**Kick-off: uncrewed eVTOL research prototype**

We need an uncrewed electric aircraft that takes off and lands vertically on lift rotors and cruises on a wing. The customers are university flight groups who test sensors and control software. Each orders one aircraft, often with its own changes. Plan on two a year.

Needs:

- Carry 30 kg of test equipment, tied down with 25 mm lashing straps. Reach it without taking off the wing or batteries.
- Hover for 10 minutes with a fifth of the charge left. Cruise at 30 m/s or faster.
- Hold height after losing any one lift motor, battery or flight computer.
- Aim for a flying mass of 400 kg, payload included.
- Run on a 400 V system and charge in place.
- Fit the customers' hangar bay: 9 m wide, 6 m long, 2.4 m high, ready to fly.
- Take landings at 0.8 m/s without damage. A harder landing may spoil only parts that unbolt.
- Work from -10 to +40 °C and in light rain.
- Let ground crew cut all drives from outside the rotor discs.
- Balance motor rotors to ISO 21940, grade G6.3.

Cost: aim for €200,000 per aircraft in parts and shop time, with no more than €25,000 of tooling for the type.

We have a general prototype shop for machining, sheet and tube work, welding, routing, plastics forming and printing. Regular suppliers offer castings, forgings, mouldings, composite lay-up, gears, heat treatment, coatings, motor windings and circuit boards. Choose freely among them, but remember that tooling is paid for by very few aircraft.

Please come back with a layout, the load cases, the main sizes and an open list of what falls short.

---

## What the aircraft has to lift

The first estimate is 460 kg for the aircraft, 15 kg for harness and 30 kg for payload: 505 kg. That is over the 400 kg aim, so the weight used below is that of 505 kg, or 4,950 N.

The governing cases are full thrust in hover, one outer rotor dead with its partner at full thrust, and landing on the rear bow.

## Staying up with a motor or battery dead

| Layout | Result |
|---|---|
| Four fixed rotors and a pusher | The same disc area needs 2.23 m rotors. One failure leaves three, which cannot balance the aircraft. |
| Tilting rotors | No separate pusher, but every tilting joint and its actuator becomes flight-critical. |
| Eight fixed rotors and a pusher | One more motor, no tilting joints. **Chosen.** |

Eight 1,574 mm rotors stand on four fore-and-aft booms at x = ±1,120 and ±2,790 mm. The closest discs are 96 mm apart.

Each rotor should give 1,030 N at 2,700 rpm. Four packs each feed two diagonally opposite rotors that turn opposite ways, so losing a pack leaves the torques balanced. The other six give 6 × 1,030 = 6,180 N, or 1.25 times the weight before trim.

## Motors without gearboxes

| Drive | Needed | Available, rated / peak |
|---|---|---|
| Lift rotor, hover | 43 N m | 62 / 75 N m |
| Lift rotor, 2,700 rpm | 73 N m | 62 / 75 N m |
| Pusher thrust, level at 35 m/s | 650 N | 770 / 950 N |
| Elevator servo, full travel | 14.5 N m | 16 / 25 N m |

The needs are estimates to be tested. A gearbox would allow a smaller motor, but adds lubrication and another failure. Direct drive asks an air-gap shear of only 28 kPa at 62 N m, so we buy wound stators and magnet rings and make the hub, shaft and bell.

Two matched 7006 angular-contact bearings carry each rotor. Their spacers are ground to length in pairs to keep the preload. A circlip passes a lift rotor's thrust into the hub; the pusher's presses on the hub's own shoulder.

Hover takes 8 × 43 N m × 223 rad/s = 77 kW at the shafts, or about 83 kW from the packs. They hold 4 × 16 Ah × 355 V = 22.7 kWh. Four fifths of that lasts 13 minutes.

## A wing that also holds the booms

The wing has 6.6 m² of area. At 35 m/s it needs a lift coefficient of 4,950 / (750 Pa × 6.6 m²) = 1.0. That is high, and is the price of the extra mass; the margin to the stall, also in turns, must be worked out before release.

At full thrust, bending at the first rivet holes is 2,060 N × (0.825 + 2.495) m = 6.8 kN m. The two spars alone carry it at about 180 MPa; 6061-T6 yields near 240 MPa.

Torsion decides the structure. With an outer front rotor dead, the rear one twists the wing by 1,030 N × 1.11 m = 1.14 kN m. Two open spars would resist this as a couple of 3.6 kN, giving the rear spar over 700 MPa at the root. Thin covers between the spars make a closed box. At its outer end the shear flow is 1.14 kN m / (2 × 0.0213 m²) = 27 N/mm, or 30 MPa in the 0.91 mm lower cover.

## Booms and a tail behind the pusher

The pusher occupies the end of the pod, so a tail there would need a structure around the propeller. Extending the inner booms gives two fin mounts, and the stabiliser bridges them.

The beams are 63.5 mm square tube with a 2 mm wall. A rear rotor loads an outer beam by 1,030 N × 0.95 m = 0.98 kN m at the rear saddle, about 100 MPa. The inner beams run much further aft, so a riveted channel deepens each of them.

## Formed skins instead of carbon shells

Load-bearing carbon skins would save mass, but need accurate lay-up moulds for many panels. At two aircraft a year, the tooling limit rules them out. Vacuum-formed ABS carries the air, and a metal frame carries the aircraft. The same aim favours routed maple propellers over moulded blades.

ABS grows about 57 × 10⁻⁶ per kelvin more than aluminium. Between 20 and 40 °C, the root and middle wing skins close their joint by 1.7 mm. We leave 2 mm and bond them elastically.

| Pieces | Material | Process and what it asks |
|---|---|---|
| Skins, boom shells, control surfaces | ABS | Vacuum forming; open halves, trimmed edges |
| Spars, box covers, main pod frames | 6061-T6 | Laser, folding; generous bend radii |
| Diaphragms, pack cases | 5052-H32 | Laser, folding; small radii allowed |
| Boom beams, skids | 6061-T6 | Bent soft, then aged |
| Boom lugs, boom saddles, root joiners | 7075-T6 | Laser-cut plate, drilled; no bends |
| Most ribs, boom bulkheads, pod's nose and tail frames | Phenolic laminate | Routing; flat profiles |
| Motor hubs; bells | 6061-T6; 7075-T6 | Turning, then drilling |
| Motor shafts | 42CrMo4 | Turning, hardening, grinding |
| Tip fairings, scoops, spinner | PA12 | Powder printing; no tools |
| Propellers | Maple | Routing from both sides, balancing |

Long rivet rows are drilled and reamed through both pieces in a jig, and the pieces stay mates.

## Skids that yield before the pod

Wheeled legs with dampers would absorb more, but need more parts. Two bent 73 × 4 mm tubes form the skids. At rest, each rear leg presses on its bow with about 1,430 N, and the runner lies 0.83 m further out. The bow sees 1,190 N m / 14,200 mm³ = 84 MPa. It yields near 240 MPa, at 2.9 times that load. Whether a landing at 0.8 m/s stays below this is still to be worked out; if not, the tube needs a thicker wall. In a hard landing the tubes yield, and they unbolt from four clamps.

## Payload, wiring and the stop circuit

The payload tray is centred at y = 386 mm, close to the estimated centre of mass at 400 mm, so loading hardly changes the trim. Its 32 × 8 mm slots pass the straps. A screwed side hatch, about 1,100 × 580 mm, gives access.

The lift motors' power leads rise through the pod roof, run between the spars and drop into the booms. Signal leads have their own hole. Grommets line the wing's metal cable ways; the opening in the elevator's middle rib still lacks one and must get it, as its bare edge can chafe through a control lead. Two flight computers each drive a bus to all nine motor inverters and the elevator.

The stop button and arming plug sit under the nose, about 0.35 m or more outside the nearest disc. Each opens both channels that hold the battery contactors closed. That is close to turning blades, so the crew first cuts the drives from a distance: the two radios' relays open one channel each. A dead radio leaves its channel closed and defeats this, so the crew tries the cut before each flight, with the rotors still. That doesn't cover a radio that dies in flight. This stays open: each radio needs a relay with a pole in both channels, once it is shown that a false trip can't stop the aircraft in the air.

We buy cells, inverters, servos, contactors, computers, radios and bearings.

## Building and servicing it

1. Build and balance the motors.
2. Rivet the pod frame, fit the trays and bond the panels.
3. Bolt on the skids.
4. Lay the harness in the open wing box, close it, then add ribs and skins.
5. Bolt on wing, booms and stabiliser; plug in the harness.
6. Fit motors, propellers and packs, then hatch and nose.

Boom shells, lower tip skins, one skin on each fin and the stabiliser's middle cover unscrew for service.

## Check against the brief

The model that follows still lacks the rib's grommet and the wider skin joints; it cannot be released without both.

| Target | Verdict |
|---|---|
| Two a year | Met in the choice of processes; no piece needs a hard production mould |
| 30 kg, 25 mm straps, access | Tray and access met; load to be tested |
| 10 min hover | To be tested; estimate 13 min |
| 30 m/s cruise | To be tested; designed for 35 m/s |
| One motor, battery or computer lost | To be tested; estimated lift 1.18 times weight after trim |
| 400 kg | **Missed:** about 505 kg. We know of no cheap change that saves 105 kg: will you accept this mass, or should we price a carbon structure beyond the tooling limit? Whether that would save enough is still to be worked out |
| 400 V, charging in place | Met: 355 V nominal, 403 V full; ground socket fitted |
| 9 × 6 × 2.4 m | Met: about 8.0 × 5.25 × 2.06 m with the elevator raised |
| 0.8 m/s landing; damage unbolts | Not shown yet: bow stress to be worked out, then tested by dropping |
| -10 to +40 °C, light rain | **Missed in strong sun**, otherwise to be tested. The sun may heat the skins beyond 40 °C and close their joints; over metal still at 20 °C, those in the wing shut at about 37 °C (1.47 m × 80 × 10⁻⁶ × 17 K = 2 mm). They must be widened to suit a painted sample's temperature in full sun, at the cost of a little drag, and the elastic bond tested at that stretch |
| Stop outside the discs | Met by position, about 0.35 m outside; cut by radio still open, circuit to be tested |
| G6.3 | To be measured on each bell with its magnets |
| €200,000 and €25,000 tooling | Not costed; served by ABS skins, stock metal and maple propellers. Parts, shop hours and forming tools have to be priced |

Other trade-offs remain. Changing a pack means removing the nose. The skids have no damping. Full lift thrust exceeds the motors' rated torque, so it is for short use. Holding height after a failure takes up to 73 / 1.18 = 62 N m, the whole rating: the windings' heat must be measured there, and a longer stator fitted if they run too hot. The elevator servo has little margin at its rated torque; if the measured load exceeds 16 N m, it needs a stronger one.

design.py (build123d, millimetres) builds the pieces and their assembly, and ends with product, the parts list, where each made piece names the folder of its shop programs. Part 1 of 5:

FILE: design.py
"""Uncrewed lift-plus-cruise eVTOL prototype: eight lift rotors on four booms, a pusher, a high wing, a twin-fin tail and skids.

x runs along the span, y aft, z up. Left and right are as seen from ahead.
"""
import math
from functools import cache

from build123d import *


# ---------------------------------------------------------------- stock and fits
GLUE, BUTT = 0.1, 0.15                        # bond lines: on a face, and between trimmed edges
SEAT, BONDED_SEAT = 0.3, 0.18                 # room on each side of extruded tube in a metal frame, and in a routed panel
GIVE = 2                                      # a sealed joint where long skins move with the heat
DRAFT = 0.025                                 # slope of formed walls at their parting
LIGHT, THIN, SHEET, PLATE, HEAVY = 1.21, 1.52, 3.04, 4.76, 19.05
FOLD = 2                                      # inside radius in soft sheet
EDGE_BREAK = 0.3                              # cut edges that a hand meets are tumbled, or chamfered by this much; they are drawn square
LAMINATE = 3
POD_WALL, SKIN, BOOM_WALL, TAIL_SKIN = 3.2, 2.2, 2, 1.5
PITCH = {3: 0.5, 4: 0.7, 5: 0.8, 6: 1, 8: 1.25, 10: 1.5, 12: 1.75}
TAP_DRILL = {3: 2.5, 4: 3.3, 5: 4.2, 6: 5, 8: 6.8, 10: 8.5, 12: 10.2}
CLEAR = {3: 3.4, 4: 4.5, 5: 5.5, 6: 6.6, 8: 9, 10: 11, 12: 13}
CAP_HEAD = {3: (5.5, 2.5), 4: (7, 3), 5: (8.5, 4), 6: (10, 5), 8: (13, 6), 10: (16, 8), 12: (18, 10)}   # ISO 4762: head, key
LOCK_NUT = {6: (10, 5.2, 7), 8: (13, 6.8, 9.2), 10: (16, 8.4, 11.4), 12: (18, 10.8, 14.4)}              # ISO 7040: flats, hexagon, height
CLINCH_HOLE, RIVET_NUT = 5.4, (9, 15)         # M4 in sheet, M6 in the wall of a tube
RIVET, RIVET_HEAD = 4.9, (9.5, 1.4)           # hole and head of a 4.8 blind rivet, ISO 15977
RIVET_REAM = 4.97                             # its hole where a row is reamed through both pieces: ISO 15977 asks 4.9 to 5
ANCHOR, ANCHOR_Y = (12.7, 16), (48, -42)      # tapped blocks for the screwed skins; on a rib: behind its nose, ahead of the hinge
BOLT_SLEEVE, BOLT_SLEEVE_HOLE = (9.525, 1.5), 9.7   # tube that takes an M6 bolt's preload through a hollow or plastic piece
GROMMET_WALL, GROMMET_LIP = 1.5, 2
SIDES = {"left": -1, "right": 1}
X, Y, Z, ORIGIN = Vector(1, 0, 0), Vector(0, 1, 0), Vector(0, 0, 1), Vector(0, 0, 0)

# ---------------------------------------------------------------- pod
# Rows of a hull: y, half width, half width of the flat deck, keel, widest line, crown, fullness below, fullness above.
CHINE = 828
POD = ((-1650, 8, 1, 820, CHINE, 836, 0.55, 0.55), (-1640, 22, 2, 796, CHINE, 848, 0.55, 0.55), (-1595, 50, 4, 742, CHINE, 876, 0.55, 0.5),
       (-1480, 108, 8, 686, CHINE, 948, 0.55, 0.42), (-1200, 241, 14, 568, CHINE, 1112, 0.58, 0.43), (-880, 364, 20, 452, CHINE, 1292, 0.68, 0.5),
       (-500, 431, 26, 394, CHINE, 1466, 0.79, 0.61), (-272, 443, 110, 388, CHINE, 1520, 0.78, 0.68), (-36, 439, 240, 388, 870, 1424, 0.78, 0.67),
       (300, 423, 280, 388, 950, 1392, 0.8, 0.63), (650, 391, 270, 392, 1010, 1382, 0.78, 0.62), (980, 338, 200, 414, 1060, 1382, 0.68, 0.62),
       (1400, 267, 30, 630, 1110, 1378, 0.58, 0.6), (1900, 191, 12, 915, 1170, 1360, 0.55, 0.55), (2300, 157, 10, 1012, 1180, 1337, 0.55, 0.55),
       (2660, 141, 8, 1040, 1180, 1320, 0.56, 0.56))
NOSE_SEAM, POD_END, SEAM_GAP = -560, 2590, 0.25
STRAP_SIZE, STRAP_SCREW = (46, 16), 14
STRAP_GIRTH = (0.15, 0.8, 1.15, 1.45, 1.75)   # places round the half section: 0 keel, 1 widest line, 2 shoulder
COWL_STRAPS, COWL_ANCHORS = (0.7, 1.2, 1.7), (0.5, 1.5)   # the same for the right cowl panel
NOSE_FRAME_Y, TAIL_FRAME_Y, FRAME_RIM, SILL = -1020, 1700, 45, 4
RAIL, RAIL_X, RAIL_Y, FLOOR_Z = (25.4, 76.2, 1.6), (-175, -45, 45, 175), (-1140, 1055), 700   # the pod's keel: they carry the packs to the wing, and the wing to the skids
RAIL_MITRE, RAIL_WINDOW, RAIL_WINDOW_PITCH = 30, 50, 70   # cut back under the nose cone; lightening holes in both webs
RAIL_WINDOW_Y = [first + RAIL_WINDOW_PITCH * k for first, count in ((-970, 7), (-430, 9), (350, 2), (620, 6)) for k in range(count)]   # a row in each bay
FLOOR_BEAM, FRONT_FLOOR_BEAM, FRONT_FRAME_RIM = (12, 24), (-SILL, 46), 30   # over and under the rails; the packs slide over the front one
FRAME_TIE, FRAME_TIE_X = 20, {"front": 150, "rear": 110}   # the front floor beam hangs from the wing, and the rear one is tied down to its rim
LONGERON, LONGERON_X, LONGERON_Y, LONGERON_Z = (25.4, 25.4, 1.6), 140, (-514, 1055), 1150
# Lightening windows in the frames: count, pitch, z, width, height, corner radius
FRAME_WINDOWS = {"Front skid frame": ((1, 0, LONGERON_Z - 5, 210, 34, 16), (2, 490, LONGERON_Z - 5, 140, 34, 16)), "Front wing frame": ((2, 550, LONGERON_Z + 60, 120, 130, 16),)}
TAIL_TUBE, TAIL_TUBE_Y, THRUST_Z = (101.6, 1.6), 535, 1180
CRUISE_Y, BULKHEAD = 2465, 12.7               # mounting face of the cruise motor
WING_BOLT_X, WING_BOLT_HOLE, FITTING = 200, (13.5, 15), (76.2, 25.4, 70)   # bore and lead-in, ISO 273 medium
POWER_RISER, SIGNAL_RISER = (70, 340, 44), (70, 445, 32)   # x, y and bore of the cable ways into the wing
# What is screwed into the skin: y, place round the half section, thread. Button and plug are on the nose, 0.35 m and more outside the rotor discs
PANEL_GEAR = {"Stop button": (-1410, 0.85, 22), "Arming plug": (-1335, 0.85, 22), "Master switch": (-280, 0.65, 22), "Charge socket": (-380, 0.65, 36),
              "Static port": (800, 1.08, 14), "Whip aerial": (1250, 1.9, 14)}
HATCH_Z, HATCH_ANCHOR_Z, HATCH_STRAP_Y = (720, 1300), (760, 1010, 1260), (-270, -20)   # the right side of the cabin unscrews
CLEAT, CLEAT_WIDE, CLEAT_RIVET = (25.4, 1.6), 24, 14.5   # angles that set each frame's station and tie it to the tubes
SCOOP_AT, SCOOP_FLANGE, SCOOP_HOLES = (1480, 1.3), 12, ((-20, 48), (40, 48))   # ram air for the cruise drive; holes: along the scoop, bore
SCOOP = ((-110, 56, 42), (-40, 55, 40), (50, 46, 27), (120, 30, 4))   # along, half width, height

# ---------------------------------------------------------------- skids
SKID_TUBE = (73.025, 4)                       # springs back from a landing at 1 m/s; in a harder one it yields, spares the pod and is unbolted
SKID_X, SKID_Z, BOW_Y = 940, 39.6, (-490, 1050)
SKID_PATH = ((0, BOW_Y[0], 334), (170, BOW_Y[0], 334), (560, BOW_Y[0], 254), (SKID_X, -190, SKID_Z),
             (SKID_X, 1400, SKID_Z), (520, BOW_Y[1], 256), (170, BOW_Y[1], 304), (0, BOW_Y[1], 304))
SKID_RADII = (450, 450, 165, 165, 320, 450)
CLAMP_X, CLAMP, CLAMP_BOLT, CLAMP_EAR, CLAMP_GAP = (315, 110), (44.45, 120), 49, 16, 1
PIVOT_RISE = 68
LEG, LEG_HOLES = 38, (150, 300)               # at the frame's rim and in its floor beam, which take the drag of a landing
SLEEVE, SLEEVE_BOLT = (64.7, 50.8, 240), 24
SHOE_Y, SHOE_LENGTH, SHOE_EAR = (-20, 950), 120, 14
WHEEL, WHEEL_Y, WHEEL_RISE, WHEEL_PLAY = (80, 50), 1055, 1, 0.2
WASHER = {6: (6.4, 12, 1.6), 8: (8.4, 16, 1.6), 12: (13, 24, 2.5)}   # ISO 7089

# ---------------------------------------------------------------- wing
WING_ROOT, DIHEDRAL, INCIDENCE = (0, -160, 1497), 2.4, 5.5
WING_FOIL = {1: (((0, 0), (0.002, 0.045), (0.1, 0.1), (0.32, 0.1)), ((0.32, 0.1), (0.55, 0.1), (0.8, 0.05), (1, 0))),
             -1: (((0, 0), (0.002, -0.035), (0.1, -0.05), (0.3, -0.05)), ((0.3, -0.05), (0.55, -0.05), (0.8, -0.02), (1, 0)))}
ROOT_CHORD, KINK_X, KINK_SWEEP, KINK_CHORD, TIP_CHORD = 1150, 2950, 227, 673, 590
SKIN_START, STRIPS = 6, 24                    # a skin is ruled in so many strips to each curve of its aerofoil
# Tip fairing: outward, upward, cant, leading edge set back, share of the tip's thickness.
WINGLET = ((0, 0, 0, 0, 1), (45, 3, 14, -8, 0.94), (86, 30, 44, 0, 0.76), (106, 80, 68, 36, 0.54), (116, 126, 76, 125, 0.36), (120, 152, 78, 260, 0.14))
WINGLET_SEAM, WINGLET_LEAN, PRINT_WALL = 597, 14, 2.5
WING_BOLT_Y = {"front": 210, "rear": 530}
SPAR = {"front": (SHEET, 60, 10), "rear": (2.28, 40, 7)}   # thickness, flange, inside radius
SPAR_X, SPAR_SINK = (6, 2930), 7
COVER, COVER_SLOPE, COVER_X, COVER_Y = {1: LIGHT, -1: 0.91}, {1: -9, -1: -3}, (256, 2682), (16, 290)   # upper and lower; y from the front web
COVER_RIVET_X, COVER_RIVET_Y = (295, 580, 900, 1120, 1450, 1850, 2250, 2640), (38, 277)   # against peel
STRINGER, STRINGER_X, STRINGER_Y = (12.7, 1.6), (290, 2647), 147
DIAPHRAGM_X, DIAPHRAGM_FLANGE = (260, 635, 1010, 1210, 1695, 2180, 2655), 22
ROOT_RIB_X, ROOT_TAPE = 20, (75, 0.3)
RIB_X = (330, 690, 1020, 1220, 1710, 2200, 2690, 2890)
RIB_WAY, TIP_RIB_WAY, HINGE_RIB_WAY, WEB_HOLE = (72, 46), (54, 48), (54, 34), 16   # cable ways in metal, each lined with a grommet
JOINER_HALF, JOINER_BOLT_X = 270, (35, 95, 155, 245)
JOINER_Z = {"front": (1425, 1452, 1530, 1552), "rear": (1407, 1432, 1486, 1506)}   # underside, two bolt rows, top
JOINER_WINDOWS = {"front": (3, 116, 98, 44), "rear": (2, 232, 128, 58)}   # count, pitch, length, height
LUG, LUG_BOLT_X, LUG_BOLT_Z = (156, 40), (-66, -24, 24, 66), 17
SPACER = {"front": 60, "rear": 41, "pod": 48}
PITOT_X, AERIAL_X, PROBE_STEM = -1370, -370, 14

# ---------------------------------------------------------------- booms
BOOM_X = {"inner": 1120, "outer": 2790}
FRONT_DECK = {"inner": (-700, 1742), "outer": (-520, 1762)}   # y of the motor, z of the deck under it
REAR_DECK = {"inner": (1480, 1612), "outer": (1480, 1692)}
BOOM_NOSE = ((-264, 7, 1, -72, -66, -60, 0.55, 0.55), (-252, 28, 2, -90, -66, -50, 0.55, 0.55), (-208, 64, 6, -116, -66, -28, 0.6, 0.6),
             (-125, 104, 30, -156, -66, -6, 0.66, 0.62), (10, 122, 58, -208, -70, 0, 0.72, 0.62), (150, 119, 42, -255, -94, -7, 0.74, 0.62),
             (280, 106, 14, -294, -145, -48, 0.76, 0.64), (420, 92, 10, -326, -208, -130, 0.78, 0.66))   # from the front deck
BOOM_AFT = {
    "inner": ((-90, 84, 26, 1372, 1454, 1516, 0.8, 0.66), (150, 80, 52, 1332, 1400, 1457, 0.8, 0.66), (580, 80, 52, 1318, 1380, 1437, 0.8, 0.66),
              (900, 84, 30, 1304, 1380, 1436, 0.8, 0.66), (1120, 100, 14, 1295, 1430, 1526, 0.74, 0.64), (1320, 117, 40, 1285, 1500, 1604, 0.66, 0.62),
              (1470, 122, 58, 1278, 1530, 1612, 0.6, 0.62), (1630, 114, 36, 1270, 1505, 1602, 0.6, 0.62), (1880, 78, 10, 1258, 1390, 1480, 0.7, 0.62),
              (2200, 60, 8, 1242, 1325, 1400, 0.8, 0.75), (2880, 55, 24, 1206, 1277, 1346, 0.8, 0.7), (3360, 47, 20, 1209, 1282, 1345, 0.72, 0.6),
              (3484, 22, 2, 1262, 1292, 1316, 0.55, 0.55), (3500, 7, 1, 1286, 1292, 1298, 0.55, 0.55)),
    "outer": ((60, 84, 30, 1412, 1497, 1568, 0.8, 0.66), (250, 80, 52, 1398, 1474, 1534, 0.8, 0.66), (580, 80, 52, 1390, 1460, 1521, 0.8, 0.66),
              (790, 84, 30, 1392, 1463, 1522, 0.8, 0.66), (1050, 98, 14, 1412, 1510, 1590, 0.76, 0.64), (1300, 117, 40, 1456, 1595, 1684, 0.74, 0.62),
              (1470, 122, 58, 1496, 1626, 1692, 0.72, 0.62), (1610, 106, 30, 1534, 1628, 1686, 0.66, 0.62), (1702, 68, 6, 1570, 1624, 1664, 0.6, 0.6),
              (1748, 28, 2, 1598, 1622, 1639, 0.55, 0.55), (1760, 7, 1, 1616, 1622, 1628, 0.55, 0.55))}
BEAM, BEAM_WALL, BEAM_CORNER, BEAM_RADIUS = 63.5, 2, 3, 320
BEAM_DROP, BEAM_NOSE, TAIL_BEAM_Z = 105, 95, 1285
BEAM_Z = {"inner": 1378, "outer": 1460}                       # under the wing
BEAM_KNEES = {"inner": (-520, 30, 1650, 2900, 3240), "outer": (-340, 90, 900, 1320)}
BULKHEAD_Y = {"inner": (300, 800, 1480, 2300, 2980), "outer": (300, 760, 1480)}
BOOM_SEAM = BULKHEAD_Y["inner"][1] + LAMINATE / 2             # the long inner shells part under the wing
BOOM_SHELLS = {"inner": {"boom": (-5000, BOOM_SEAM - SEAM_GAP), "tail": (BOOM_SEAM + SEAM_GAP, 5000)}, "outer": {"boom": (-5000, 5000)}}
SADDLE_CAP, SADDLE_EAR, SADDLE_BOLT_X, COLLAR = (118, 19.05, 9.525), 12, 48, 39
SADDLE_TOP = BEAM / 2 + SADDLE_CAP[2]
YOKE, YOKE_ARM = 15.88, (86, 30, 24)          # thickness; half span, depth and width at the tip
POST, POST_SQUARE, MOTOR_RISE, MOTOR_PLATE = (18, 36), 150, 14, 6.35
CABLE_DROP = (26, 395, 40)                    # x from the boom, y, bore
POST_SLOT, LEAD_SLOT = (26, 15), (50, 17, 61)  # chain-drilled to the seam so that a half shell slides off: bore, pitch, y
CLIP, CLIP_KNEE, CLIP_Y = (14, 35, 10), 75, {"inner": (720, 1750, 2100, 2450), "outer": (720,)}   # room over the beam, leg, width
VENTS = ((74, -80, 28), (61, -78, 28), (48, -76, 28), (35, -74, 28), (-18, -68, 12), *((y, -112, 6) for y in (20, 45, 70, 95)))   # y and z from the deck, bore
SEAM_PLATE, SEAM_PLATE_SCREW = (32, 12, 2.28), 10   # they join the half shells along crown and keel
CROWN_PLATE_Y = {"inner": (-860, -520, -200, 1020, 1300, 1660, 1950, 2240, 2530, 2820, 3420), "outer": (-680, -340, -60, 920, 1310, 1640)}
KEEL_PLATE_Y = {"inner": (-860, -520, -170, 140, 440, 740, 860, 1150, 1450, 1800, 2150, 2500, 2800, 3050, 3300), "outer": (-680, -340, 0, 360, 660, 980, 1310, 1640)}
KEEL, KEEL_RADIUS, KEEL_LAP = 1.9, 6, 22      # a channel under each inner beam deepens it: 9.5 N/mm at the tail, and 150 MPa in transition
KEEL_LINE, KEEL_RIVET_Y = ((320, 1336), (2700, 1254)), (340, 490, 570, 1060, 1340, 1510, 1595, 2000, 2400, 2680)   # y and z of its underside
INVERTER, INVERTER_EAR, INVERTER_BACK = {"lift": (150, 70, 38), "cruise": (220, 110, 60)}, (9, 4), 290
COUPLING, COUPLING_Y = (34, 56, 16), 940      # where the tail's leads part from the wing's

# ---------------------------------------------------------------- motors: z from the mounting face
STACK, TOP_RPM = {"lift": 48, "cruise": 105}, 2700
TORQUE = {"lift": (62, 75), "cruise": (137, 165)}   # rated and peak, direct drive: 28 and 34 kPa of shear in the air gap
STATOR_KEY, KEY_SEAT, STATOR_KEY_X = (4, 32), (4.1, 32.5), 61   # a dowel, part in the hub and part in the stator, takes the torque when frost slackens the fit
STACK_Z, STATOR_BORE, STATOR_GRIP, STATOR_D, TEETH, POLES, END_TURN = 18, 124, 0.06, 170, 24, 28, 8
MAGNET_BORE, BELL_BORE, BELL_D, BELL_RIM_Z, BELL_WEB, BELL_BOSS = 172, 184, 190, 14, 6, (100, 18)
BELL_VENTS, BELL_SCREWS = (140, 12, 25), (45, 6)              # circle, count, bore
MAGNET_COLLAR, MAGNET_SCREWS = 8, 6           # the steel sleeve runs on above the magnets, and takes radial screws through the bell
HUB_D, HUB_SPIGOT, HUB_BOLTS, HUB_VENTS, HUB_THROAT = 134, (104, 3), (120, 8), (82, 8, 17), 49
HUB_POCKETS = (91, HUB_VENTS[1], 28)          # the vents widen behind the stator
BEARING, BEARING_Z, CIRCLIP = (30, 55, 13), 13, (58, 2)       # 7006; DIN 472 groove for a 55 bore
BEARING_SEAT = 54.97                          # N7: the aluminium grows away from the rings when hot
SHAFT_BORE, SHAFT_SHOULDER, SHAFT_FLANGE = 18.5, (36, 7), (58, 8)
SPACER_COLLAR = (HUB_THROAT - 0.6, 3, 2)      # centres the inner spacer for the shaft: across, wide, from the end
END_THREAD, END_HEAD, END_PINS, END_LOCKS = (20, 1.5, 18), (38, 9), 13, (25, 2, 90)
PROP_PILOT, PROP_BOLTS, PROP_HUB, CLAMP_PLATE_D, CLAMP_PLATE = 30, (80, 6), (124, 50), 102, 6.35
DISC_SPRING, DISC_SPRINGS = (8.4, 18, 2, 2.35), 4   # DIN 6796: bore, outside, thickness, fitted height (2.6 free); so many in series
BLADE_DROP = {"lift": 6, "cruise": 12}
ENCODER_BOARD, ENCODER_SCREW, BOARD = (68, 34), 29, 1.6
LEAD_WAY = (58, 48, 26)                       # x, y, bore
# Blade: radius, chord, thickness, angle.
BLADE = {"lift": ((150, 122, 27, 15), (250, 146, 19, 20), (400, 128, 14, 14), (580, 94, 10, 10), (730, 62, 7, 8), (787, 36, 5, 7)),
         "cruise": ((150, 112, 28, 20), (260, 132, 20, 27), (420, 138, 15, 23), (590, 112, 11, 19), (720, 76, 7, 16), (775, 42, 5, 15))}
ROTOR_ANGLES, PUSHER_ANGLE = (-10, 4, -14, -6), 30
SPINNER, SPINNER_FLOOR = (130, 140), 10

# ---------------------------------------------------------------- tail and control surfaces: x along the hinge, y aft of it
FLAP_CHORD, FLAP_APEX, FLAP_NOSE, SHROUD = 150, 156, 24, -16
FLAP_LENGTH, FLAP_FLOAT = {"aileron": 446, "rudder": 286, "elevator": 1400}, 4   # each half is pinned beside the middle rib; its far end slides on the tube
TORQUE_TUBE, CROSS_PIN, CROSS_PIN_LEAN = (19.05, 1.6), (2.5, 30), 25
BUSH, BUSH_GRIP, BUSH_FLANGE, HINGE_GAP, HINGE_BOSS = 25, 0.035, (32, 2), 2.2, 20
HORN, SERVO_Y, SERVO, SERVO_SCREWS, SERVO_SHAFT, SERVO_SQUARE = 52, -100, (120, 80, 30), (22, 50), 14, 8
ARM_SQUARE = SERVO_SQUARE - 0.02              # the arm's broached seat: its screw draws it onto the shaft's h8 square, and leaves no play
WIDE_WASHER = (5.3, 15, 1.2)                  # ISO 7093-1: it spans that square
SERVO_SOCKETS = (2, 22)                       # one for each bus
STUB_SPAR, STUB_Y, STUB_CABLE_Y = (31.75, 1.6), (-250, -140), -195
TIP_SPAR, TIP_SPAR_X, AILERON_Z, AILERON_DROOP = (STUB_SPAR[0], 2.5), 2680, 12.5, 4.6
AILERON_RIB_WINDOW = (-335, 0, 110, 48)       # y, z, length, height
RUDDER_Y, FIN_Z, FIN_CHORD, TAIL_HALF = 3330, 1347, (480, 320), 30
ELEVATOR_Y, STABILISER_CHORD, STABILISER_RIB_X = 3450, 450, (-1060, -620, -180, 180, 620, 1060)
FIN_PLUG, CRUSH_SLEEVE = 40, (8.5, 12, STUB_SPAR[0] - STUB_SPAR[1])
TUBE_PLUG = (2, 11)                           # head and shank

# ---------------------------------------------------------------- electrics
PACK, PACK_COVER, PACK_X, PACK_Y, PACK_FOOT = (190, 450, 255), 390, 110, (-905, -450), (130, 422)
PACK_SCREWS, PACK_LIP, MODULE = (300, 215), 32, (165, 180, 215)
POWER_TRAY, POWER_TRAY_Y, POWER_TRAY_BOLTS = (376, 440), 1, [(x, y) for x in (-175, 175) for y in (-205, 200)]
AVIONICS_TRAY, AVIONICS_TRAY_Y, DAMPER, DAMPER_PITCH = (340, 500), -160, (25, 20), 460
POWER_WINDOWS = ((0, -105, 48, 190), (-90, 97, 150, 26), (90, 97, 150, 26))   # x, y, width, length
AVIONICS_WINDOWS = ((-38, -15, 62, 140), (38, -15, 62, 140), (0, -222, 230, 26), (-137, 145, 36, 110), (137, 145, 36, 110), (0, 155, 26, 150))
PAYLOAD_TRAY, PAYLOAD_Y, PAYLOAD_BOLTS, STRAP_SLOT, STRAP_PITCH = (376, 290), 386, 200, (32, 8), (110, 60)   # slots for 25 mm lashing straps
STOP_BOARD, STOP_BOARD_AT, BOARD_SPACER = (172, 76), (0, 10), 8
STOP_BOARD_HOLES = [Vector(x, y) for x in (-80, 0, 80) for y in (-32, 32)]
STOP_BOARD_COILS = [(x, 26) for x in (-51, -17, 17, 51)]
STOP_BOARD_LOOPS = [[(hand * x, -26) for x in (65, 48, 31, 14)] for hand in (-1, 1)]   # channels A and B: supply, remote cut-off, stop button, arming plug
PLUG = {"signal": (18, 16), "bus": (14, 16), "power": (26, 22), "pole": (20, 22)}      # latching sockets with their keyed plugs: across, high
PLUG_WAY, MOTOR_PLUG, SWITCH_DEPTH = 22, 3, 40
# Bought boxes: width, length, height, sockets on the lid, places on their tray or in the pack.
UNITS = {
    "Battery monitor": (70, 170, 25, ((0, 30, "signal"), (0, -30, "signal")), [(-42, 0)]),
    "Contactor": (64, 170, 34, ((-14, 55, "pole"), (14, 55, "pole"), (0, -40, "signal")), [(42, 0)]),
    "Fuse box": (72, 130, 45, ((-14, -46, "pole"), (14, -46, "pole"), (-17, 0, "power"), (17, 0, "power"), (0, 44, "power")), [(x, -100) for x in (-148, -70, 70, 148)]),
    "Diode block": (330, 50, 30, (*((x, 0, "power") for x in (-148, -70, 70, 148)), (-14, 0, "pole"), (14, 0, "pole")), [(0, 40)]),
    "Bus fuse box": (130, 60, 45, ((20, -15, "pole"), (48, -15, "pole"), (-45, 12, "pole"), (-20, 12, "pole"), (35, 16, "signal")), [(-100, 160)]),
    "Converter": (160, 50, 35, [(x, 0, "signal") for x in (-60, -20, 20, 60)], [(80, 165)]),
    "Flight computer": (90, 120, 35, [(x, y, "signal") for y in (44, 0, -44) for x in (-28, 28, 0)], [(-65, 150), (65, 150)]),
    "Backup battery": (70, 110, 45, [(0, y, "signal") for y in (39, 13, -13, -39)], [(-130, -10), (130, -10)]),
    "Radio": (50, 70, 22, [(0, y, "bus") for y in (22, 0, -22)], [(-100, -150), (100, -150)]),
    "Satellite receiver": (60, 70, 22, ((0, 20, "signal"),), [(-34, -150)]),
    "Logger": (50, 70, 22, ((0, 20, "signal"),), [(34, -150)]),
    "Height radar": (60, 60, 25, ((0, 0, "signal"),), ()),
}
UNIT_FLANGE, UNIT_EAR = 3, 7
RADAR_X, RADAR_Z, RADAR_BRACKET, RADAR_WINDOW = -70, 404, (70, 100, 24), 48   # it lies flat in the belly, 650 behind the front bow, and looks straight down

# ---------------------------------------------------------------- materials
ALU, STRONG_ALU, SHEET_ALU, STEEL, STAINLESS = "aluminium 6061-T6", "aluminium 7075-T6", "aluminium 5052-H32", "alloy steel 42CrMo4", "stainless steel 304"
PANEL, ABS, NYLON, MAPLE, FR4 = "phenolic laminate", "ABS", "PA12", "maple", "FR4"


# ================================================================ curves and faired surfaces
def bezier(p, t):
    return p[0] * (1 - t) ** 3 + p[1] * (3 * t * (1 - t) ** 2) + p[2] * (3 * t * t * (1 - t)) + p[3] * t ** 3


def heading(p, t):
    return ((p[1] - p[0]) * (1 - t) ** 2 + (p[2] - p[1]) * (2 * t * (1 - t)) + (p[3] - p[2]) * t * t).normalized()


def through(q):
    """Control points of the chain of cubics that passes through the points q, three steps to a cubic."""
    out = [q[0]]
    for a, b, c, d in (q[k:k + 4] for k in range(0, len(q) - 1, 3)):
        out += [(a * -5 + b * 18 - c * 9 + d * 2) / 6, (a * 2 - b * 9 + c * 18 - d * 5) / 6, d]
    return out


def solve(rising, target, low=0.0, high=1.0):
    for _ in range(26):
        mid = (low + high) / 2
        low, high = (mid, high) if rising(mid) < target else (low, mid)
    return mid


def faired(rows, section):
    """Control net of a smooth loft through section(row) that never overshoots a row."""
    steps = [math.dist(a[:6], b[:6]) ** 0.7 for a, b in zip(rows, rows[1:])]
    rates = [[(v - u) / h for u, v in zip(a, b)] for a, b, h in zip(rows, rows[1:], steps)]
    slopes = [rates[0], *([2 * p * q / (p + q) if p * q > 0 else 0 for p, q in zip(a, b)] for a, b in zip(rates, rates[1:])), rates[-1]]
    net, nudge = [], 1e-3
    for row, slope, before, after in zip(rows, slopes, [0, *steps], [*steps, 0]):
        here, ahead = section(row), section([v + nudge * s for v, s in zip(row, slope)])
        net += [[p + (q - p) * (h / 3 / nudge) for p, q in zip(here, ahead)] for h in (-before, 0, after)]
    return net[1:-1]


def patches(net):
    return [Face.make_bezier_surface([row[j:j + 4] for row in net[i:i + 4]]) for i in range(0, len(net) - 1, 3) for j in range(0, len(net[0]) - 1, 3)]


def chain(points):
    return [Edge.make_bezier(*points[k:k + 4]) for k in range(0, len(points) - 1, 3)]


def on_net(net, u, v):
    """Point and outward normal, u rows along and v curves round."""
    i, j = min(int(u), len(net) // 3 - 1), min(int(v), len(net[0]) // 3 - 1)
    patch = [row[3 * j:3 * j + 4] for row in net[3 * i:3 * i + 4]]
    along, around = [bezier(row, v - j) for row in patch], [bezier(column, u - i) for column in zip(*patch)]
    return bezier(along, u - i), heading(along, u - i).cross(heading(around, v - j)).normalized()


def at_station(net, y, v):
    j = min(int(v), len(net[0]) // 3 - 1)
    line = [bezier([p.Y for p in row[3 * j:3 * j + 4]], v - j) for row in net]
    i = max(k for k in range(0, len(line) - 1, 3) if line[k] <= y)
    return on_net(net, i // 3 + solve(lambda t: bezier(line[i:i + 4], t), y), v)


def hull_section(row, chine):
    y, wide, deck, keel, mid, crown, below, above = row
    shoulder, down, up = deck + above * (wide - deck), below * (mid - keel), above * (crown - mid)
    flank = [(0, keel), (below * wide, keel + DRAFT * below * wide), (wide - chine * down, mid - down), (wide, mid), (wide - chine * up, mid + up)]
    return [Vector(x, y, z) for x, z in flank + [(x, crown - DRAFT * x) for x in (shoulder, deck, deck * 2 / 3, deck / 3, 0)]]


@cache
def hull_net(rows, wall=0):
    """Net of the right half of a hull, or of the room one wall inside it. The end faces lean in for draft."""
    net = faired(rows, lambda row: hull_section(row, DRAFT if rows == POD else 0))
    if wall:
        spots = [[p - n * wall for p, n in (on_net(net, i / 3, j / 3) for j in range(len(net[0])))] for i in range(len(net))]
        net = list(zip(*(through(column) for column in zip(*(through(row) for row in spots)))))
        net = [[Vector(0, p.Y, p.Z) if j in (0, len(row) - 1) else p for j, p in enumerate(row)] for row in net]
    for end, way in ((0, 1), (-1, -1)):
        rim = [p + (q - p) * ((rows[end][0] + way * wall - p.Y) / (q.Y - p.Y)) for p, q in zip(net[end], net[end + way])]
        net[end] = [p + Y * way * 2 * DRAFT * p.X for p in rim]
    return net


def hull(rows, side, wall=0):
    """The left (-1) or right (1) half of a hull, or the whole of it (0)."""
    faces = []
    for hand in (side,) if side else (-1, 1):
        net = [[Vector(hand * p.X, p.Y, p.Z) for p in row] for row in hull_net(rows, wall)]
        ends = [Edge.make_line(row[0], row[-1]) for row in (net[0], net[-1])]
        faces += patches(net) + [Face(Wire([*chain(row), end])) for row, end in zip((net[0], net[-1]), ends)]
    if side:
        faces.append(Face(Wire([*ends, *chain([row[0] for row in net]), *chain([row[-1] for row in net])])))
    return Solid(Shell(faces))


def closed(net):
    return Solid(Shell([*patches(net), Face(Wire(chain(net[0]))), Face(Wire(chain(net[-1])))]))


def arcs(points):
    """Arcs through every three points, or a line where they are in line."""
    return [Edge.make_three_point_arc(a, b, c) if (b - a).cross((c - a).normalized()).length > 0.02 else Edge.make_line(a, c)
            for a, b, c in zip(points[::2], points[1::2], points[2::2])]


def hull_face(rows, wall, y, thickness, gap=GLUE, rim=0):
    """Outline, as (x, z), of a plate that stands across a hull from y to y + thickness; with rim, of the opening in a ring frame."""
    girth = [k / 18 for k in range(37)] + [2.5, 3]
    half = []
    for p, n in (at_station(hull_net(rows, wall), y + thickness / 2, v) for v in girth):
        inset = (gap + abs(n.Y) * thickness / 2) / (n.X ** 2 + n.Z ** 2)
        half.append(Vector(p.X - n.X * inset if p.X > 1e-6 else 0, p.Z - n.Z * inset))
    wide, mid, high = max(p.X for p in half), (half[0].Y + half[-1].Y) / 2, (half[-1].Y - half[0].Y) / 2
    half = [Vector(p.X * (1 - rim / wide), mid + (p.Y - mid) * (1 - rim / high)) for p in half]
    return Face(Wire(arcs(half) + arcs([Vector(-p.X, p.Y) for p in half[::-1]])))


def inset_curves(curves, wall):
    """Control points of one side of an aerofoil, a wall further in."""
    side = math.copysign(1, curves[0][3].Y)
    spots = [(curves[0], t) for t in (0, 0.1, 0.2, 0.3, 0.3 + 0.7 / 3, 1 - 0.7 / 3)] + [(curves[1], k / 3) for k in range(4)]
    return through([bezier(c, t) + heading(c, t).cross(Z) * side * wall for c, t in spots])


def in_strips(line):
    return through([bezier(line[k:k + 4], t / (3 * STRIPS)) for k in (0, 3, 6) for t in range(3 * STRIPS)] + line[-1:])


def panel_body(stations, wall=0, past=0):
    """Half of a straight-tapered panel through two (x, curves), reaching a little beyond its chord plane."""
    a, b = ([Vector(x, p.X, p.Y) for p in inset_curves(curves, wall)] for x, curves in stations)
    beyond, wires = past / abs(b[0].X - a[0].X), []
    for share in (-beyond, 1 + beyond):
        line = [p + (q - p) * share for p, q in zip(a, b)]
        under = math.copysign(8, -line[3].Z)
        foot = [line[-1], Vector(line[0].X, line[-1].Y + 3, under), Vector(line[0].X, line[0].Y - 0.5, under), line[0]]
        wires.append(Wire(chain(in_strips(line)) + [Edge.make_line(p, q) for p, q in zip(foot, foot[1:])]))
    return Solid.make_loft(wires, ruled=True)


def rib_face(upper, lower, wall, end):
    """Outline of a rib inside two skins, from the nose back to end."""
    edges, tips = [], []
    for curves in (lower, upper):
        line = inset_curves(curves, wall + GLUE)
        last = solve(lambda t: bezier(line[6:], t).X, end)
        points = [bezier(line[:4], 0.1 + 0.15 * k) for k in range(6)] + [bezier(line[3:7], k / 10) for k in range(10)] + [bezier(line[6:], last * k / 8) for k in range(9)]
        edges += arcs(points)
        tips.append((points[0], points[-1]))
    face = Face(Wire(edges + [Edge.make_line(p, q) for p, q in zip(*tips)]))
    return face if face.normal_at().Z > 0 else -face


def corners(points, radii):
    """For each corner of a bent line: where its arc starts, the way in, where it ends, the way out."""
    for a, b, c, radius in zip(points, points[1:], points[2:], radii):
        way_in, way_out = (b - a).normalized(), (c - b).normalized()
        reach = radius * math.tan(math.radians(way_in.get_angle(way_out)) / 2)
        yield b - way_in * reach, way_in, b + way_out * reach, way_out


def bent_line(points, radii):
    edges, last = [], points[0]
    for start, way, end, _ in corners(points, radii):
        edges += [Edge.make_line(last, start), Edge.make_tangent_arc(start, way, end)]
        last = end
    return Wire([*edges, Edge.make_line(last, points[-1])])


# ================================================================ features
def spot(frame, *point):
    return (frame * Pos(*point)).position


def toward(frame, way):
    return spot(frame, way) - frame.position


def facing(point, way):
    return Plane(Vector(point), z_dir=way).location


def on_circle(circle, count, start=0):
    return [Vector(circle / 2, 0).rotate(Axis.Z, start + 360 * k / count) for k in range(count)]


def on_grid(wide, long):
    return [Vector(x * wide / 2, y * long / 2) for x in (-1, 1) for y in (-1, 1)]


def trim(y=(-5000, 5000), z=(-5000, 5000)):
    add(Solid.make_box(10000, y[1] - y[0], abs(z[1] - z[0]), Plane((-5000, y[0], min(z)))), mode=Mode.INTERSECT)


def pierce(holes):
    """Holes (middle, way, bore, reach to each side) in the part being built."""
    add([Solid.make_cylinder(d / 2, 2 * reach, Plane(at - way * reach, z_dir=way)) for at, way, d, reach in holes], mode=Mode.SUBTRACT)


def tapped(points, way, d, depth):
    """Blind tapped holes: the thread, then three pitches of tap drill and its point."""
    core, drilled = TAP_DRILL[d] / 2, depth + 3 * PITCH[d]
    outline = Wire.make_polygon([(0, 0, 0), (d / 2, 0, 0), (d / 2, 0, depth), (core, 0, depth), (core, 0, drilled), (0, 0, drilled + 0.6 * core)])
    add([facing(p, way) * Solid.revolve(Face(outline), 360, Axis.Z) for p in points], mode=Mode.SUBTRACT)


def turned(profile):
    """Revolves an (r, z) outline in the part being built."""
    revolve(Face(Wire.make_polygon([(r, 0, z) for r, z in profile])), Axis.Z)


BASE = (Align.CENTER, Align.CENTER, Align.MIN)
HANG = (Align.CENTER, Align.CENTER, Align.MAX)


def ring(bore, outside, length, edge=0):
    with BuildPart() as part:
        with BuildSketch():
            Circle(outside / 2)
            Circle(bore / 2, mode=Mode.SUBTRACT)
        extrude(amount=length)
        if edge:
            chamfer(part.edges().filter_by(GeomType.CIRCLE).group_by(SortBy.RADIUS)[-1], edge)
    return part.part


def round_tube(size, length, holes=()):
    with BuildPart() as part:
        add(ring(size[0] - 2 * size[1], size[0], length))
        if holes:
            pierce(holes)
    return part.part


def box_section(wide, high, wall):
    with BuildSketch() as section:
        RectangleRounded(wide, high, BEAM_CORNER)
        RectangleRounded(wide - 2 * wall, high - 2 * wall, BEAM_CORNER - wall, mode=Mode.SUBTRACT)
    return section.sketch


def box_tube(size, length, holes):
    with BuildPart() as part:
        extrude(box_section(*size), length)
        pierce(holes)
    return part.part


def angle_bar(size, length, holes=()):
    """An equal angle along z, its heel on the axis."""
    leg, wall = size
    with BuildPart() as part:
        with BuildSketch():
            Polygon((0, 0), (leg, 0), (leg, wall), (wall, wall), (wall, leg), (0, leg), align=None)
        extrude(amount=length)
        if holes:
            pierce(holes)
    return part.part


def fold_up(start, end, thick, high):
    """A flange on the sheet being built, to the right of the line from start to end, where its bend begins."""
    start, way, outside = Vector(start), Vector(end) - Vector(start), FOLD + thick
    with BuildSketch(mode=Mode.PRIVATE) as section:
        with Locations((0, outside)):
            Circle(outside)
            Circle(FOLD, mode=Mode.SUBTRACT)
            Rectangle(2 * outside, 2 * outside, align=(Align.MIN, Align.MAX), mode=Mode.INTERSECT)
        with Locations((FOLD, outside)):
            Rectangle(thick, high - outside, align=Align.MIN)
    add(Solid.extrude(Plane(start, way.cross(Z), -way) * section.sketch.face(), way))


def grommet(way, length):
    with BuildPart() as part:
        for grow, amount in ((-GLUE / 2, length), (GROMMET_LIP, -GROMMET_WALL)):
            with BuildSketch():
                for more, mode in ((grow, Mode.ADD), (-GROMMET_WALL, Mode.SUBTRACT)):
                    SlotOverall(way[0] + 2 * more, way[1] + 2 * more, mode=mode) if way[0] > way[1] else Circle(way[0] / 2 + more, mode=mode)
            extrude(amount=amount)
    return part.part


def make_anchor_block():
    with BuildPart() as part:
        Box(ANCHOR[0], *ANCHOR, align=HANG)
        Hole(4 / 2)
    return part.part


def anchor_seat(inside, normal, square_to, wall):
    """Frame on a skin's inner face whose z lies in the plane of a rib; heights in it of the anchor block and of the screw's head."""
    radial = (normal - square_to * normal.dot(square_to)).normalized()
    slope = abs(normal.dot(square_to)) / normal.dot(radial)
    return Plane(inside, square_to, radial).location, -ANCHOR[0] / 2 * slope - 0.2, wall + 4 * slope + GLUE


def hull_anchor(rows, wall, y, v, side):
    inside, normal = (Vector(side * p.X, p.Y, p.Z) for p in at_station(hull_net(rows, wall), y - GLUE - ANCHOR[0] / 2, v))
    return anchor_seat(inside, normal, Y, wall)


def skin_anchors(section, faces, hinge_y, wall):
    """Two on each face (x, way) of a rib; section(x) gives the skin's curves there."""
    seats = []
    for x in (x + way * (GLUE + ANCHOR[0] / 2) for x, way in faces):
        for k, y in enumerate((section(x)[0][0].X + ANCHOR_Y[0], hinge_y + ANCHOR_Y[1])):
            curve = section(x)[k]
            t = solve(lambda t: bezier(curve, t).X, y)
            at, further, aft = (Vector(along, p.X, p.Y) for along, p in ((x, bezier(curve, t)), (x + 1, bezier(section(x + 1)[k], t)), (0, heading(curve, t))))
            normal = (further - at).cross(aft).normalized() * math.copysign(1, at.Z)
            seats.append(anchor_seat(at - normal * wall, normal, X, wall))
    return seats


def anchor_holes(seats):
    return [(frame.position, toward(frame, -Z), CLEAR[4], 7) for frame, _, _ in seats]


# ================================================================ motors
def motor_heights(kind):
    """Tops of the stack, the hub, the upper bearing, the shaft's flange and the bell."""
    stack = STACK_Z + STACK[kind]
    flange = stack - 3 + SHAFT_SHOULDER[1] + SHAFT_FLANGE[1]
    return stack, stack + 2, stack - 3, flange, flange + BELL_BOSS[1]


def stator_hub(kind):
    _, top, race, _, _ = motor_heights(kind)
    spigot, low, seat, bore, throat = HUB_SPIGOT[0] / 2, -HUB_SPIGOT[1], (STATOR_BORE + STATOR_GRIP) / 2, BEARING_SEAT / 2, HUB_THROAT / 2   # the stator is shrunk on
    with BuildPart() as part:
        turned([(throat, low), (spigot - 0.5, low), (spigot, low + 0.5), (spigot, 0), (HUB_D / 2, 0), (HUB_D / 2, STACK_Z), (seat, STACK_Z), (seat, top - 1), (seat - 1, top),
                (bore + 0.6, top), (bore, top - 0.6), (bore, race + 2.15), (CIRCLIP[0] / 2, race + 2.15), (CIRCLIP[0] / 2, race), (bore, race), (bore, BEARING_Z), (throat, BEARING_Z)])
        with PolarLocations(HUB_VENTS[0] / 2, HUB_VENTS[1], 22.5):
            Hole(HUB_VENTS[2] / 2)
        with Locations((0, 0, top)), PolarLocations(HUB_POCKETS[0] / 2, HUB_POCKETS[1], 22.5):
            Hole(HUB_POCKETS[2] / 2, top - STACK_Z)
        with Locations((STATOR_KEY_X, 0)):
            Cylinder(KEY_SEAT[0] / 2, KEY_SEAT[1], align=BASE, mode=Mode.SUBTRACT)
        tapped(on_circle(*HUB_BOLTS, 22.5), Z, 6, 11)
        tapped([(x, 0, low) for x in (-ENCODER_SCREW, ENCODER_SCREW)], Z, 3, 8)
    return part.part


def rotor_shaft(kind):
    _, _, race, flange, top = motor_heights(kind)
    low, end, under = BEARING_Z + 1, top + PROP_HUB[1] / 2, flange - SHAFT_FLANGE[1]
    seat, pilot, shoulder, rim = BEARING[0] / 2 + 0.005, PROP_PILOT / 2 - 0.015, SHAFT_SHOULDER[0] / 2, SHAFT_FLANGE[0] / 2   # 30 k5 for the bearings
    with BuildPart() as part:
        turned([(END_THREAD[0] / 2, low), (seat - 0.6, low), (seat, low + 0.6), (seat, race), (shoulder, race), (shoulder, under), (rim, under), (rim, flange),
                (pilot, flange), (pilot, end - 1), (pilot - 1, end), (SHAFT_BORE / 2, end), (SHAFT_BORE / 2, low + 22), (END_THREAD[0] / 2, low + 22)])
        with PolarLocations(BELL_SCREWS[0] / 2, BELL_SCREWS[1], 30):
            Hole(5 / 2)
    return part.part


def magnet_holes(kind, bore):
    return [(p + Z * (motor_heights(kind)[0] + MAGNET_COLLAR / 2), -p.normalized(), bore, 7) for p in on_circle(BELL_BORE, MAGNET_SCREWS, 15)]


def rotor_bell(kind):
    stack, _, _, flange, top = motor_heights(kind)
    inside, outside, boss, web, pilot, step = BELL_BORE / 2, BELL_D / 2, BELL_BOSS[0] / 2, flange + BELL_WEB, PROP_PILOT / 2, stack + MAGNET_COLLAR
    with BuildPart() as part:
        turned([(pilot + 0.6, flange), (inside - 2, flange), (inside - 2, step), (inside, step), (inside, BELL_RIM_Z + 1), (inside + 1, BELL_RIM_Z), (outside - 1, BELL_RIM_Z),
                (outside, BELL_RIM_Z + 1), (outside, web - 4), (outside - 4, web), (boss + 4, web), (boss, web + 4), (boss, top), (pilot, top), (pilot, flange + 0.6)])
        with PolarLocations(BELL_VENTS[0] / 2, BELL_VENTS[1]):
            Hole(BELL_VENTS[2] / 2)
        with PolarLocations(PROP_BOLTS[0] / 2, PROP_BOLTS[1]):
            Hole(8 / 2)
        with Locations((0, 0, top)), PolarLocations(BELL_SCREWS[0] / 2, BELL_SCREWS[1], 30):
            CounterBoreHole(CLEAR[5] / 2, 5, BELL_BOSS[1] / 2)
        pierce(magnet_holes(kind, CLEAR[4]))
    return part.part


def spacer_length(kind):
    """A motor's two spacers are ground to length together and stay a pair, so that its bearings keep the preload that they are matched to."""
    return motor_heights(kind)[2] - BEARING_Z - 2 * BEARING[2]


def inner_spacer(kind):
    (collar, wide, back), length = SPACER_COLLAR, spacer_length(kind)
    with BuildPart() as part:
        add(ring(BEARING[0] + 0.2, SHAFT_SHOULDER[0], length, 0.3))
        with Locations((0, 0, length - back - wide)):
            add(ring(SHAFT_SHOULDER[0] - 1, collar, wide))
    return part.part


def stator_stack(kind):
    with BuildPart() as part:
        with BuildSketch(Plane.XY.offset(STACK_Z)):
            Circle(STATOR_D / 2)
            Circle(STATOR_D / 2 - 1.5, mode=Mode.SUBTRACT)
            with PolarLocations(STATOR_D / 2, TEETH, 180 / TEETH):   # semi-closed slots
                Rectangle(6, 4, mode=Mode.SUBTRACT)
            Circle(HUB_D / 2)
            with PolarLocations((HUB_D + STATOR_D) / 4 - 1, TEETH):
                Rectangle((STATOR_D - HUB_D) / 2, 8)
            Circle(STATOR_BORE / 2, mode=Mode.SUBTRACT)
            with Locations((STATOR_KEY_X, 0)):
                Circle(STATOR_KEY[0] / 2 + GLUE, mode=Mode.SUBTRACT)
        extrude(amount=STACK[kind])
    return part.part


def stator_winding(kind):
    with BuildPart() as coil:
        with BuildSketch(Plane.YZ.offset(HUB_D / 2 + 1)), Locations((0, STACK_Z + STACK[kind] / 2)):
            RectangleRounded(17, STACK[kind] + 2 * END_TURN, 6)
            Rectangle(8, STACK[kind], mode=Mode.SUBTRACT)
        extrude(amount=12.5)
    with BuildPart() as part:
        with Locations((0, 0, STACK_Z - END_TURN - 2)):   # phase rings
            add(ring(HUB_D + 8, HUB_D + 24, 3))
        with PolarLocations(0, TEETH):
            add(coil.part)
    return part.part


def magnet_ring(kind):
    with BuildPart() as part:
        with BuildSketch(Plane.XY.offset(STACK_Z)):
            Circle(BELL_BORE / 2 - 0.06)
            Circle(MAGNET_BORE / 2, mode=Mode.SUBTRACT)
            with PolarLocations(MAGNET_BORE / 2, POLES):
                Rectangle(3, 0.8, mode=Mode.SUBTRACT)
        extrude(amount=STACK[kind])
        with Locations((0, 0, STACK_Z + STACK[kind])):
            add(ring(MAGNET_BORE, BELL_BORE - 0.12, MAGNET_COLLAR))
        pierce(magnet_holes(kind, 4))
    return part.part


def make_end_bolt():
    """Clamps the inner rings against the shaft's shoulder, and carries the encoder's magnet clear of the steel."""
    thread, head, under, tip = END_THREAD[0] / 2, END_HEAD[0] / 2, BEARING_Z - END_HEAD[1], BEARING_Z + END_THREAD[2]
    with BuildPart() as part:
        turned([(0, 3), (3.05, 3), (3.05, 0), (7, 0), (7, under), (head, under), (head, BEARING_Z), (thread - 1.2, BEARING_Z), (thread - 1.2, BEARING_Z + 3),
                (thread, BEARING_Z + 3), (thread, tip - 1.2), (thread - 1.2, tip), (0, tip)])
        with PolarLocations(END_PINS, 2):   # for a pin spanner
            Hole(4 / 2)
        with Locations(*on_circle(*END_LOCKS)):   # M4 set screws jam against the shaft's end, and lock the bolt whichever way it turns
            Hole(4 / 2)
    return part.part


def make_motor_plate():
    with BuildPart() as part:
        with BuildSketch():
            RectangleRounded(POST_SQUARE + 24, POST_SQUARE + 24, 12)
            Circle(HUB_SPIGOT[0] / 2 + 0.2, mode=Mode.SUBTRACT)
            with PolarLocations(HUB_BOLTS[0] / 2, HUB_BOLTS[1], 22.5):
                Circle(CLEAR[6] / 2, mode=Mode.SUBTRACT)
            with GridLocations(POST_SQUARE, POST_SQUARE, 2, 2):
                Circle(CLEAR[8] / 2, mode=Mode.SUBTRACT)
            with Locations(LEAD_WAY[:2]):
                Circle(LEAD_WAY[2] / 2, mode=Mode.SUBTRACT)
        extrude(amount=MOTOR_PLATE)
    return part.part


def make_clamp_plate():
    with BuildPart() as part:
        Cylinder(CLAMP_PLATE_D / 2, CLAMP_PLATE, align=BASE)
        Hole(6 / 2)   # M6 for the pusher's spinner
        with PolarLocations(PROP_BOLTS[0] / 2, PROP_BOLTS[1]):
            Hole(CLEAR[8] / 2)
    return part.part


def make_encoder_board():
    with BuildPart() as part:
        Box(*ENCODER_BOARD, BOARD, align=BASE)
        with PolarLocations(ENCODER_SCREW, 2):
            Hole(3.2 / 2)
    return part.part


def propeller_net(kind, hand):
    """Tip to tip along x. hand 1 pulls toward +z when it turns anticlockwise."""
    wide, high, flat = PROP_HUB[0] / 2, PROP_HUB[1] / 2, CLAMP_PLATE_D / 2 - 3
    top = [(wide, 0), (wide, high / 2), (flat + 8, high), (flat, high), (flat / 3, high), (-flat / 3, high), (-flat, high), (-flat - 8, high), (-wide, high / 2)]
    sections = [(CLAMP_PLATE_D / 2 + 4, [Vector(y * way, z * way) for way in (1, -1) for y, z in top])]
    for radius, chord, thick, angle in BLADE[kind]:
        foil = [(0, -0.1), (0, 0.2), (0.08, 0.44), (0.2, 0.5), (0.4, 0.6), (0.65, 0.36), (0.9, 0.02), (0.97, -0.075), (1, -0.12),
                (1, -0.2), (1, -0.28), (0.97, -0.3), (0.9, -0.32), (0.65, -0.39), (0.4, -0.48), (0.2, -0.48), (0.08, -0.48), (0, -0.36)]
        sections.append((radius, [Vector((0.45 - u) * chord, v * thick).rotate(Axis.Z, angle) - Y * BLADE_DROP[kind] for u, v in foil]))
    other = [(-radius, [Vector(-line[(9 - k) % 18].X, line[(9 - k) % 18].Y) for k in range(18)]) for radius, line in sections[::-1]]
    rows = [(radius, *(v for p in line for v in (hand * p.X, p.Y))) for radius, line in other + sections]
    return faired(rows, lambda row: [Vector(row[0], row[1 + 2 * (k % 18)], row[2 + 2 * (k % 18)]) for k in range(19)])


def propeller(kind, hand):
    with BuildPart() as part:
        add(closed(propeller_net(kind, hand)))
        Hole(PROP_PILOT / 2 + 0.1, PROP_HUB[1])
        with PolarLocations(PROP_BOLTS[0] / 2, PROP_BOLTS[1]):
            Hole(8.5 / 2, PROP_HUB[1])
    return part.part

def make_spinner():
    base, high = SPINNER[0] / 2, SPINNER[1]
    with BuildPart() as part:
        with BuildSketch(Plane.XZ):
            with BuildLine():
                RadiusArc((12, high), (base, 0), 220)
                Line((base, 0), (base - PRINT_WALL, 0))
                RadiusArc((12, high - 4), (base - PRINT_WALL, 0), 220 - PRINT_WALL)
                Polyline((12, high - 4), (12, 0), (BOLT_SLEEVE_HOLE / 2, 0), (BOLT_SLEEVE_HOLE / 2, SPINNER_FLOOR), (8, SPINNER_FLOOR), (8, high), (12, high))
            make_face()
        revolve(axis=Axis.Z)
    return part.part


# ================================================================ booms
def boom_rows(boom):
    y, z = FRONT_DECK[boom]
    return tuple((r[0] + y, r[1], r[2], r[3] + z, r[4] + z, r[5] + z, *r[6:]) for r in BOOM_NOSE) + BOOM_AFT[boom]


def decks(boom):
    """Frames of the two motor decks; y points to the wing."""
    return Pos(0, *FRONT_DECK[boom]), Pos(0, *REAR_DECK[boom]) * Rot(0, 0, 180)


def beam_path(boom):
    (front_y, front_z), (rear_y, rear_z), level = FRONT_DECK[boom], REAR_DECK[boom], BEAM_Z[boom]
    aft = TAIL_BEAM_Z if boom == "inner" else rear_z - BEAM_DROP
    stations = (front_y - BEAM_NOSE, *BEAM_KNEES[boom], rear_y + BEAM_NOSE)
    return [Vector(0, y, z) for y, z in zip(stations, (front_z - BEAM_DROP, front_z - BEAM_DROP, level, level, aft, aft))]


def on_beam(boom, y):
    """Frame on the beam's centre line, y along it."""
    path = beam_path(boom)
    a, b = next((a, b) for a, b in zip(path, path[1:]) if y <= b.Y)
    return Pos(a + (b - a) * ((y - a.Y) / (b.Y - a.Y))) * Rot(math.degrees(math.atan2(b.Z - a.Z, b.Y - a.Y)), 0, 0)


COUPLING_SEAT = Pos(BEAM / 2 - COUPLING[0] / 2 - 1, COUPLING_Y, BEAM_Z["inner"] + BEAM / 2)


def inverter_seats(boom):
    """On the beam's flank behind each motor: x points to the motor, y down, z out of the flank."""
    return [on_beam(boom, spot(deck, 0, INVERTER_BACK, 0).Y) * Plane(X * way * BEAM / 2, Y * -way, X * way).location for deck, way in zip(decks(boom), (1, -1))]


def inverter_bolts(kind, z=0):
    return [Vector(way * (INVERTER[kind][0] / 2 + INVERTER_EAR[0]), 0, z) for way in (-1, 1)]


def yoke_stations(boom):
    return [[y + way * POST_SQUARE / 2 for way in (-1, 1)] for y, _ in (FRONT_DECK[boom], REAR_DECK[boom])]


def beam_nuts(boom):
    """Holes for rivet nuts: those of the front and the rear inverter, and those of the yokes."""
    inverters = [[(spot(seat, p), toward(seat, -Z), RIVET_NUT[0], 4) for p in inverter_bolts("lift")] for seat in inverter_seats(boom)]
    return [*inverters, [(spot(on_beam(boom, y), 0, 0, -BEAM / 2), Z, RIVET_NUT[0], 4) for pair in yoke_stations(boom) for y in pair]]


def keel_rivets(side):
    return [(spot(on_beam("inner", y), side * (BEAM / 2 + GLUE + KEEL), 0, (KEEL_LAP - BEAM) / 2 + 1), X * -side, RIVET_REAM, 6) for y in KEEL_RIVET_Y]


def beam_holes(boom):
    holes = [hole for group in beam_nuts(boom) for hole in group]
    if boom == "inner":
        holes += [(Vector(0, RUDDER_Y + y, TAIL_BEAM_Z), way, d, 35) for y in STUB_Y for way, d in ((-Z, 32), (X, BOLT_SLEEVE_HOLE))]
        holes += keel_rivets(-1) + keel_rivets(1)
    return holes


def boom_beam(boom):
    path = beam_path(boom)
    with BuildPart() as part:
        sweep(Plane(path[0], X, Y) * box_section(BEAM, BEAM, BEAM_WALL), bent_line(path, [BEAM_RADIUS] * 4))
        pierce(beam_holes(boom))
    return part.part


def keel_frame():
    """Frame on the underside of the keel, y along it."""
    (start, high), (end, low) = KEEL_LINE
    return Pos(0, start, high) * Rot(math.degrees(math.atan2(low - high, end - start)), 0, 0)


def keel_holes():
    back = keel_frame().inverse()
    return [(spot(back, at), way, d, reach) for at, way, d, reach in keel_rivets(-1) + keel_rivets(1)]


def make_boom_keel():
    back, wide, long = keel_frame().inverse(), BEAM + 2 * GLUE, math.dist(*KEEL_LINE)
    edge = [spot(back, p + Z * (KEEL_LAP - BEAM / 2)) for p in beam_path("inner")[2:5]]
    notches = [(WING_BOLT_Y["rear"], HEAVY, COLLAR + 0.6), (inverter_seats("inner")[1].position.Y, INVERTER["lift"][0] + 36, COLLAR + 1),
               *((y, YOKE, COLLAR + 4) for y in yoke_stations("inner")[1])]   # for the rear saddle, inverter and yokes
    with BuildPart() as part:
        with BuildSketch(Plane.XZ), Locations((0, 2 * BEAM)):
            RectangleRounded(wide + 2 * KEEL, 4 * BEAM, KEEL_RADIUS + KEEL)
            RectangleRounded(wide, 4 * BEAM - 2 * KEEL, KEEL_RADIUS, mode=Mode.SUBTRACT)
        extrude(amount=-long)
        with BuildSketch(Plane.YZ):
            Polygon(*((p.Y, p.Z) for p in edge), (edge[-1].Y, 5 * BEAM), (edge[0].Y, 5 * BEAM), align=None)
            for y, wide, under in notches:
                foot = spot(back, 0, y, BEAM_Z["inner"] - under)
                with Locations((foot.Y, foot.Z)):
                    RectangleRounded(wide + 9, 2 * BEAM, 4, align=(Align.CENTER, Align.MIN))
        extrude(amount=BEAM, both=True, mode=Mode.SUBTRACT)
        pierce(keel_holes())
    return part.part


def hull_hole(rows, y, d, x=None, z=None, way=-Z):
    """A hole in the right half of a hull: from above or below at x, or from the side at z."""
    net = hull_net(rows)
    if z is not None:
        v, way = solve(lambda v: at_station(net, y, v)[0].Z, z, 0, 2), -X
    elif way.Z > 0:
        v = solve(lambda v: at_station(net, y, v)[0].X, x, 0, 1)
    else:
        v = solve(lambda v: -at_station(net, y, v)[0].X, -x, 1, 3)
    at, normal = at_station(net, y, v)
    return at, way, d, 8 + 0.7 * d * math.tan(math.radians(normal.get_angle(-way)))


def on_side(holes, side):
    return [(Vector(side * at.X, at.Y, at.Z), Vector(side * way.X, way.Y, way.Z), d, reach) for at, way, d, reach in holes]


def boom_anchors(boom, side, shell):
    """A shell is fast to two neighbouring bulkheads, and slides on the others as it warms."""
    first, second, third = BULKHEAD_Y[boom][:3]
    stations = (first, second) if shell == "boom" else (second + LAMINATE + 2 * GLUE + ANCHOR[0], third)
    return [hull_anchor(boom_rows(boom), BOOM_WALL, y, 1, side) for y in stations]


@cache
def seam_plate_seats(boom):
    """For each plate across a boom's seam: its frame (x across, z outward), and the height of its screws' heads."""
    inside, (long, wide, _), seats = hull_net(boom_rows(boom), BOOM_WALL), SEAM_PLATE, []
    for y, seam, way in [(y, 3, -1) for y in CROWN_PLATE_Y[boom]] + [(y, 0, 1) for y in KEEL_PLATE_Y[boom]]:
        middle, normal = at_station(inside, y, seam)
        out = Vector(0, normal.Y, normal.Z).normalized()

        def rises(x, reach):
            v = seam + way * solve(lambda v: at_station(inside, y, seam + way * v)[0].X, x, 0, 1 + (way < 0))
            return [(at_station(inside, y + dy * abs(out.Z), v)[0] - middle).dot(out) for dy in (-reach, 0, reach)]

        under = min(rises(long / 2, wide / 2)) - 0.05
        seats.append((Plane(middle + out * under, X, out).location, max(rises(SEAM_PLATE_SCREW - 4, 4)) - under + BOOM_WALL + 0.2))
    return seats


def boom_shell_holes(boom, side, shell):
    rows, (start, end), holes = boom_rows(boom), BOOM_SHELLS[boom][shell], []

    def slot(y, x, bore, pitch):
        return [hull_hole(rows, y, bore, x - pitch * k) for k in range(int(x / pitch) + 1)]

    for deck in decks(boom):
        holes += slot(spot(deck, 0, -POST_SQUARE / 2, 0).Y, POST_SQUARE / 2 - 3, *POST_SLOT) + [hull_hole(rows, spot(deck, 0, -POST_SQUARE / 2, 0).Y, POST_SLOT[0], 0)]
        holes.append(hull_hole(rows, spot(deck, 0, POST_SQUARE / 2, 0).Y, POST[0] + 4, POST_SQUARE / 2))
        holes += slot(spot(deck, 0, LEAD_SLOT[2], 0).Y, LEAD_WAY[0], *LEAD_SLOT[:2])   # leads on one side, cooling air on both
        holes += [hull_hole(rows, spot(deck, 0, y, z).Y, d, z=spot(deck, 0, y, z).Z) for y, z, d in VENTS]
    for y in WING_BOLT_Y.values():
        holes += slot(y, SADDLE_BOLT_X, *POST_SLOT)
    holes += slot(CABLE_DROP[1], CABLE_DROP[0], CABLE_DROP[2], CABLE_DROP[2] / 2)
    if boom == "inner":
        holes += [hull_hole(rows, RUDDER_Y + y, d, 0) for y, d in ((STUB_Y[0], 42), (STUB_CABLE_Y, PLUG_WAY), (STUB_Y[1], 42))]
    holes += [(spot(frame, SEAM_PLATE_SCREW, 0, head), toward(frame, -Z), CLEAR[4], 7) for frame, head in seam_plate_seats(boom)]
    return on_side([hole for hole in holes if start < hole[0].Y < end], side) + anchor_holes(boom_anchors(boom, side, shell))
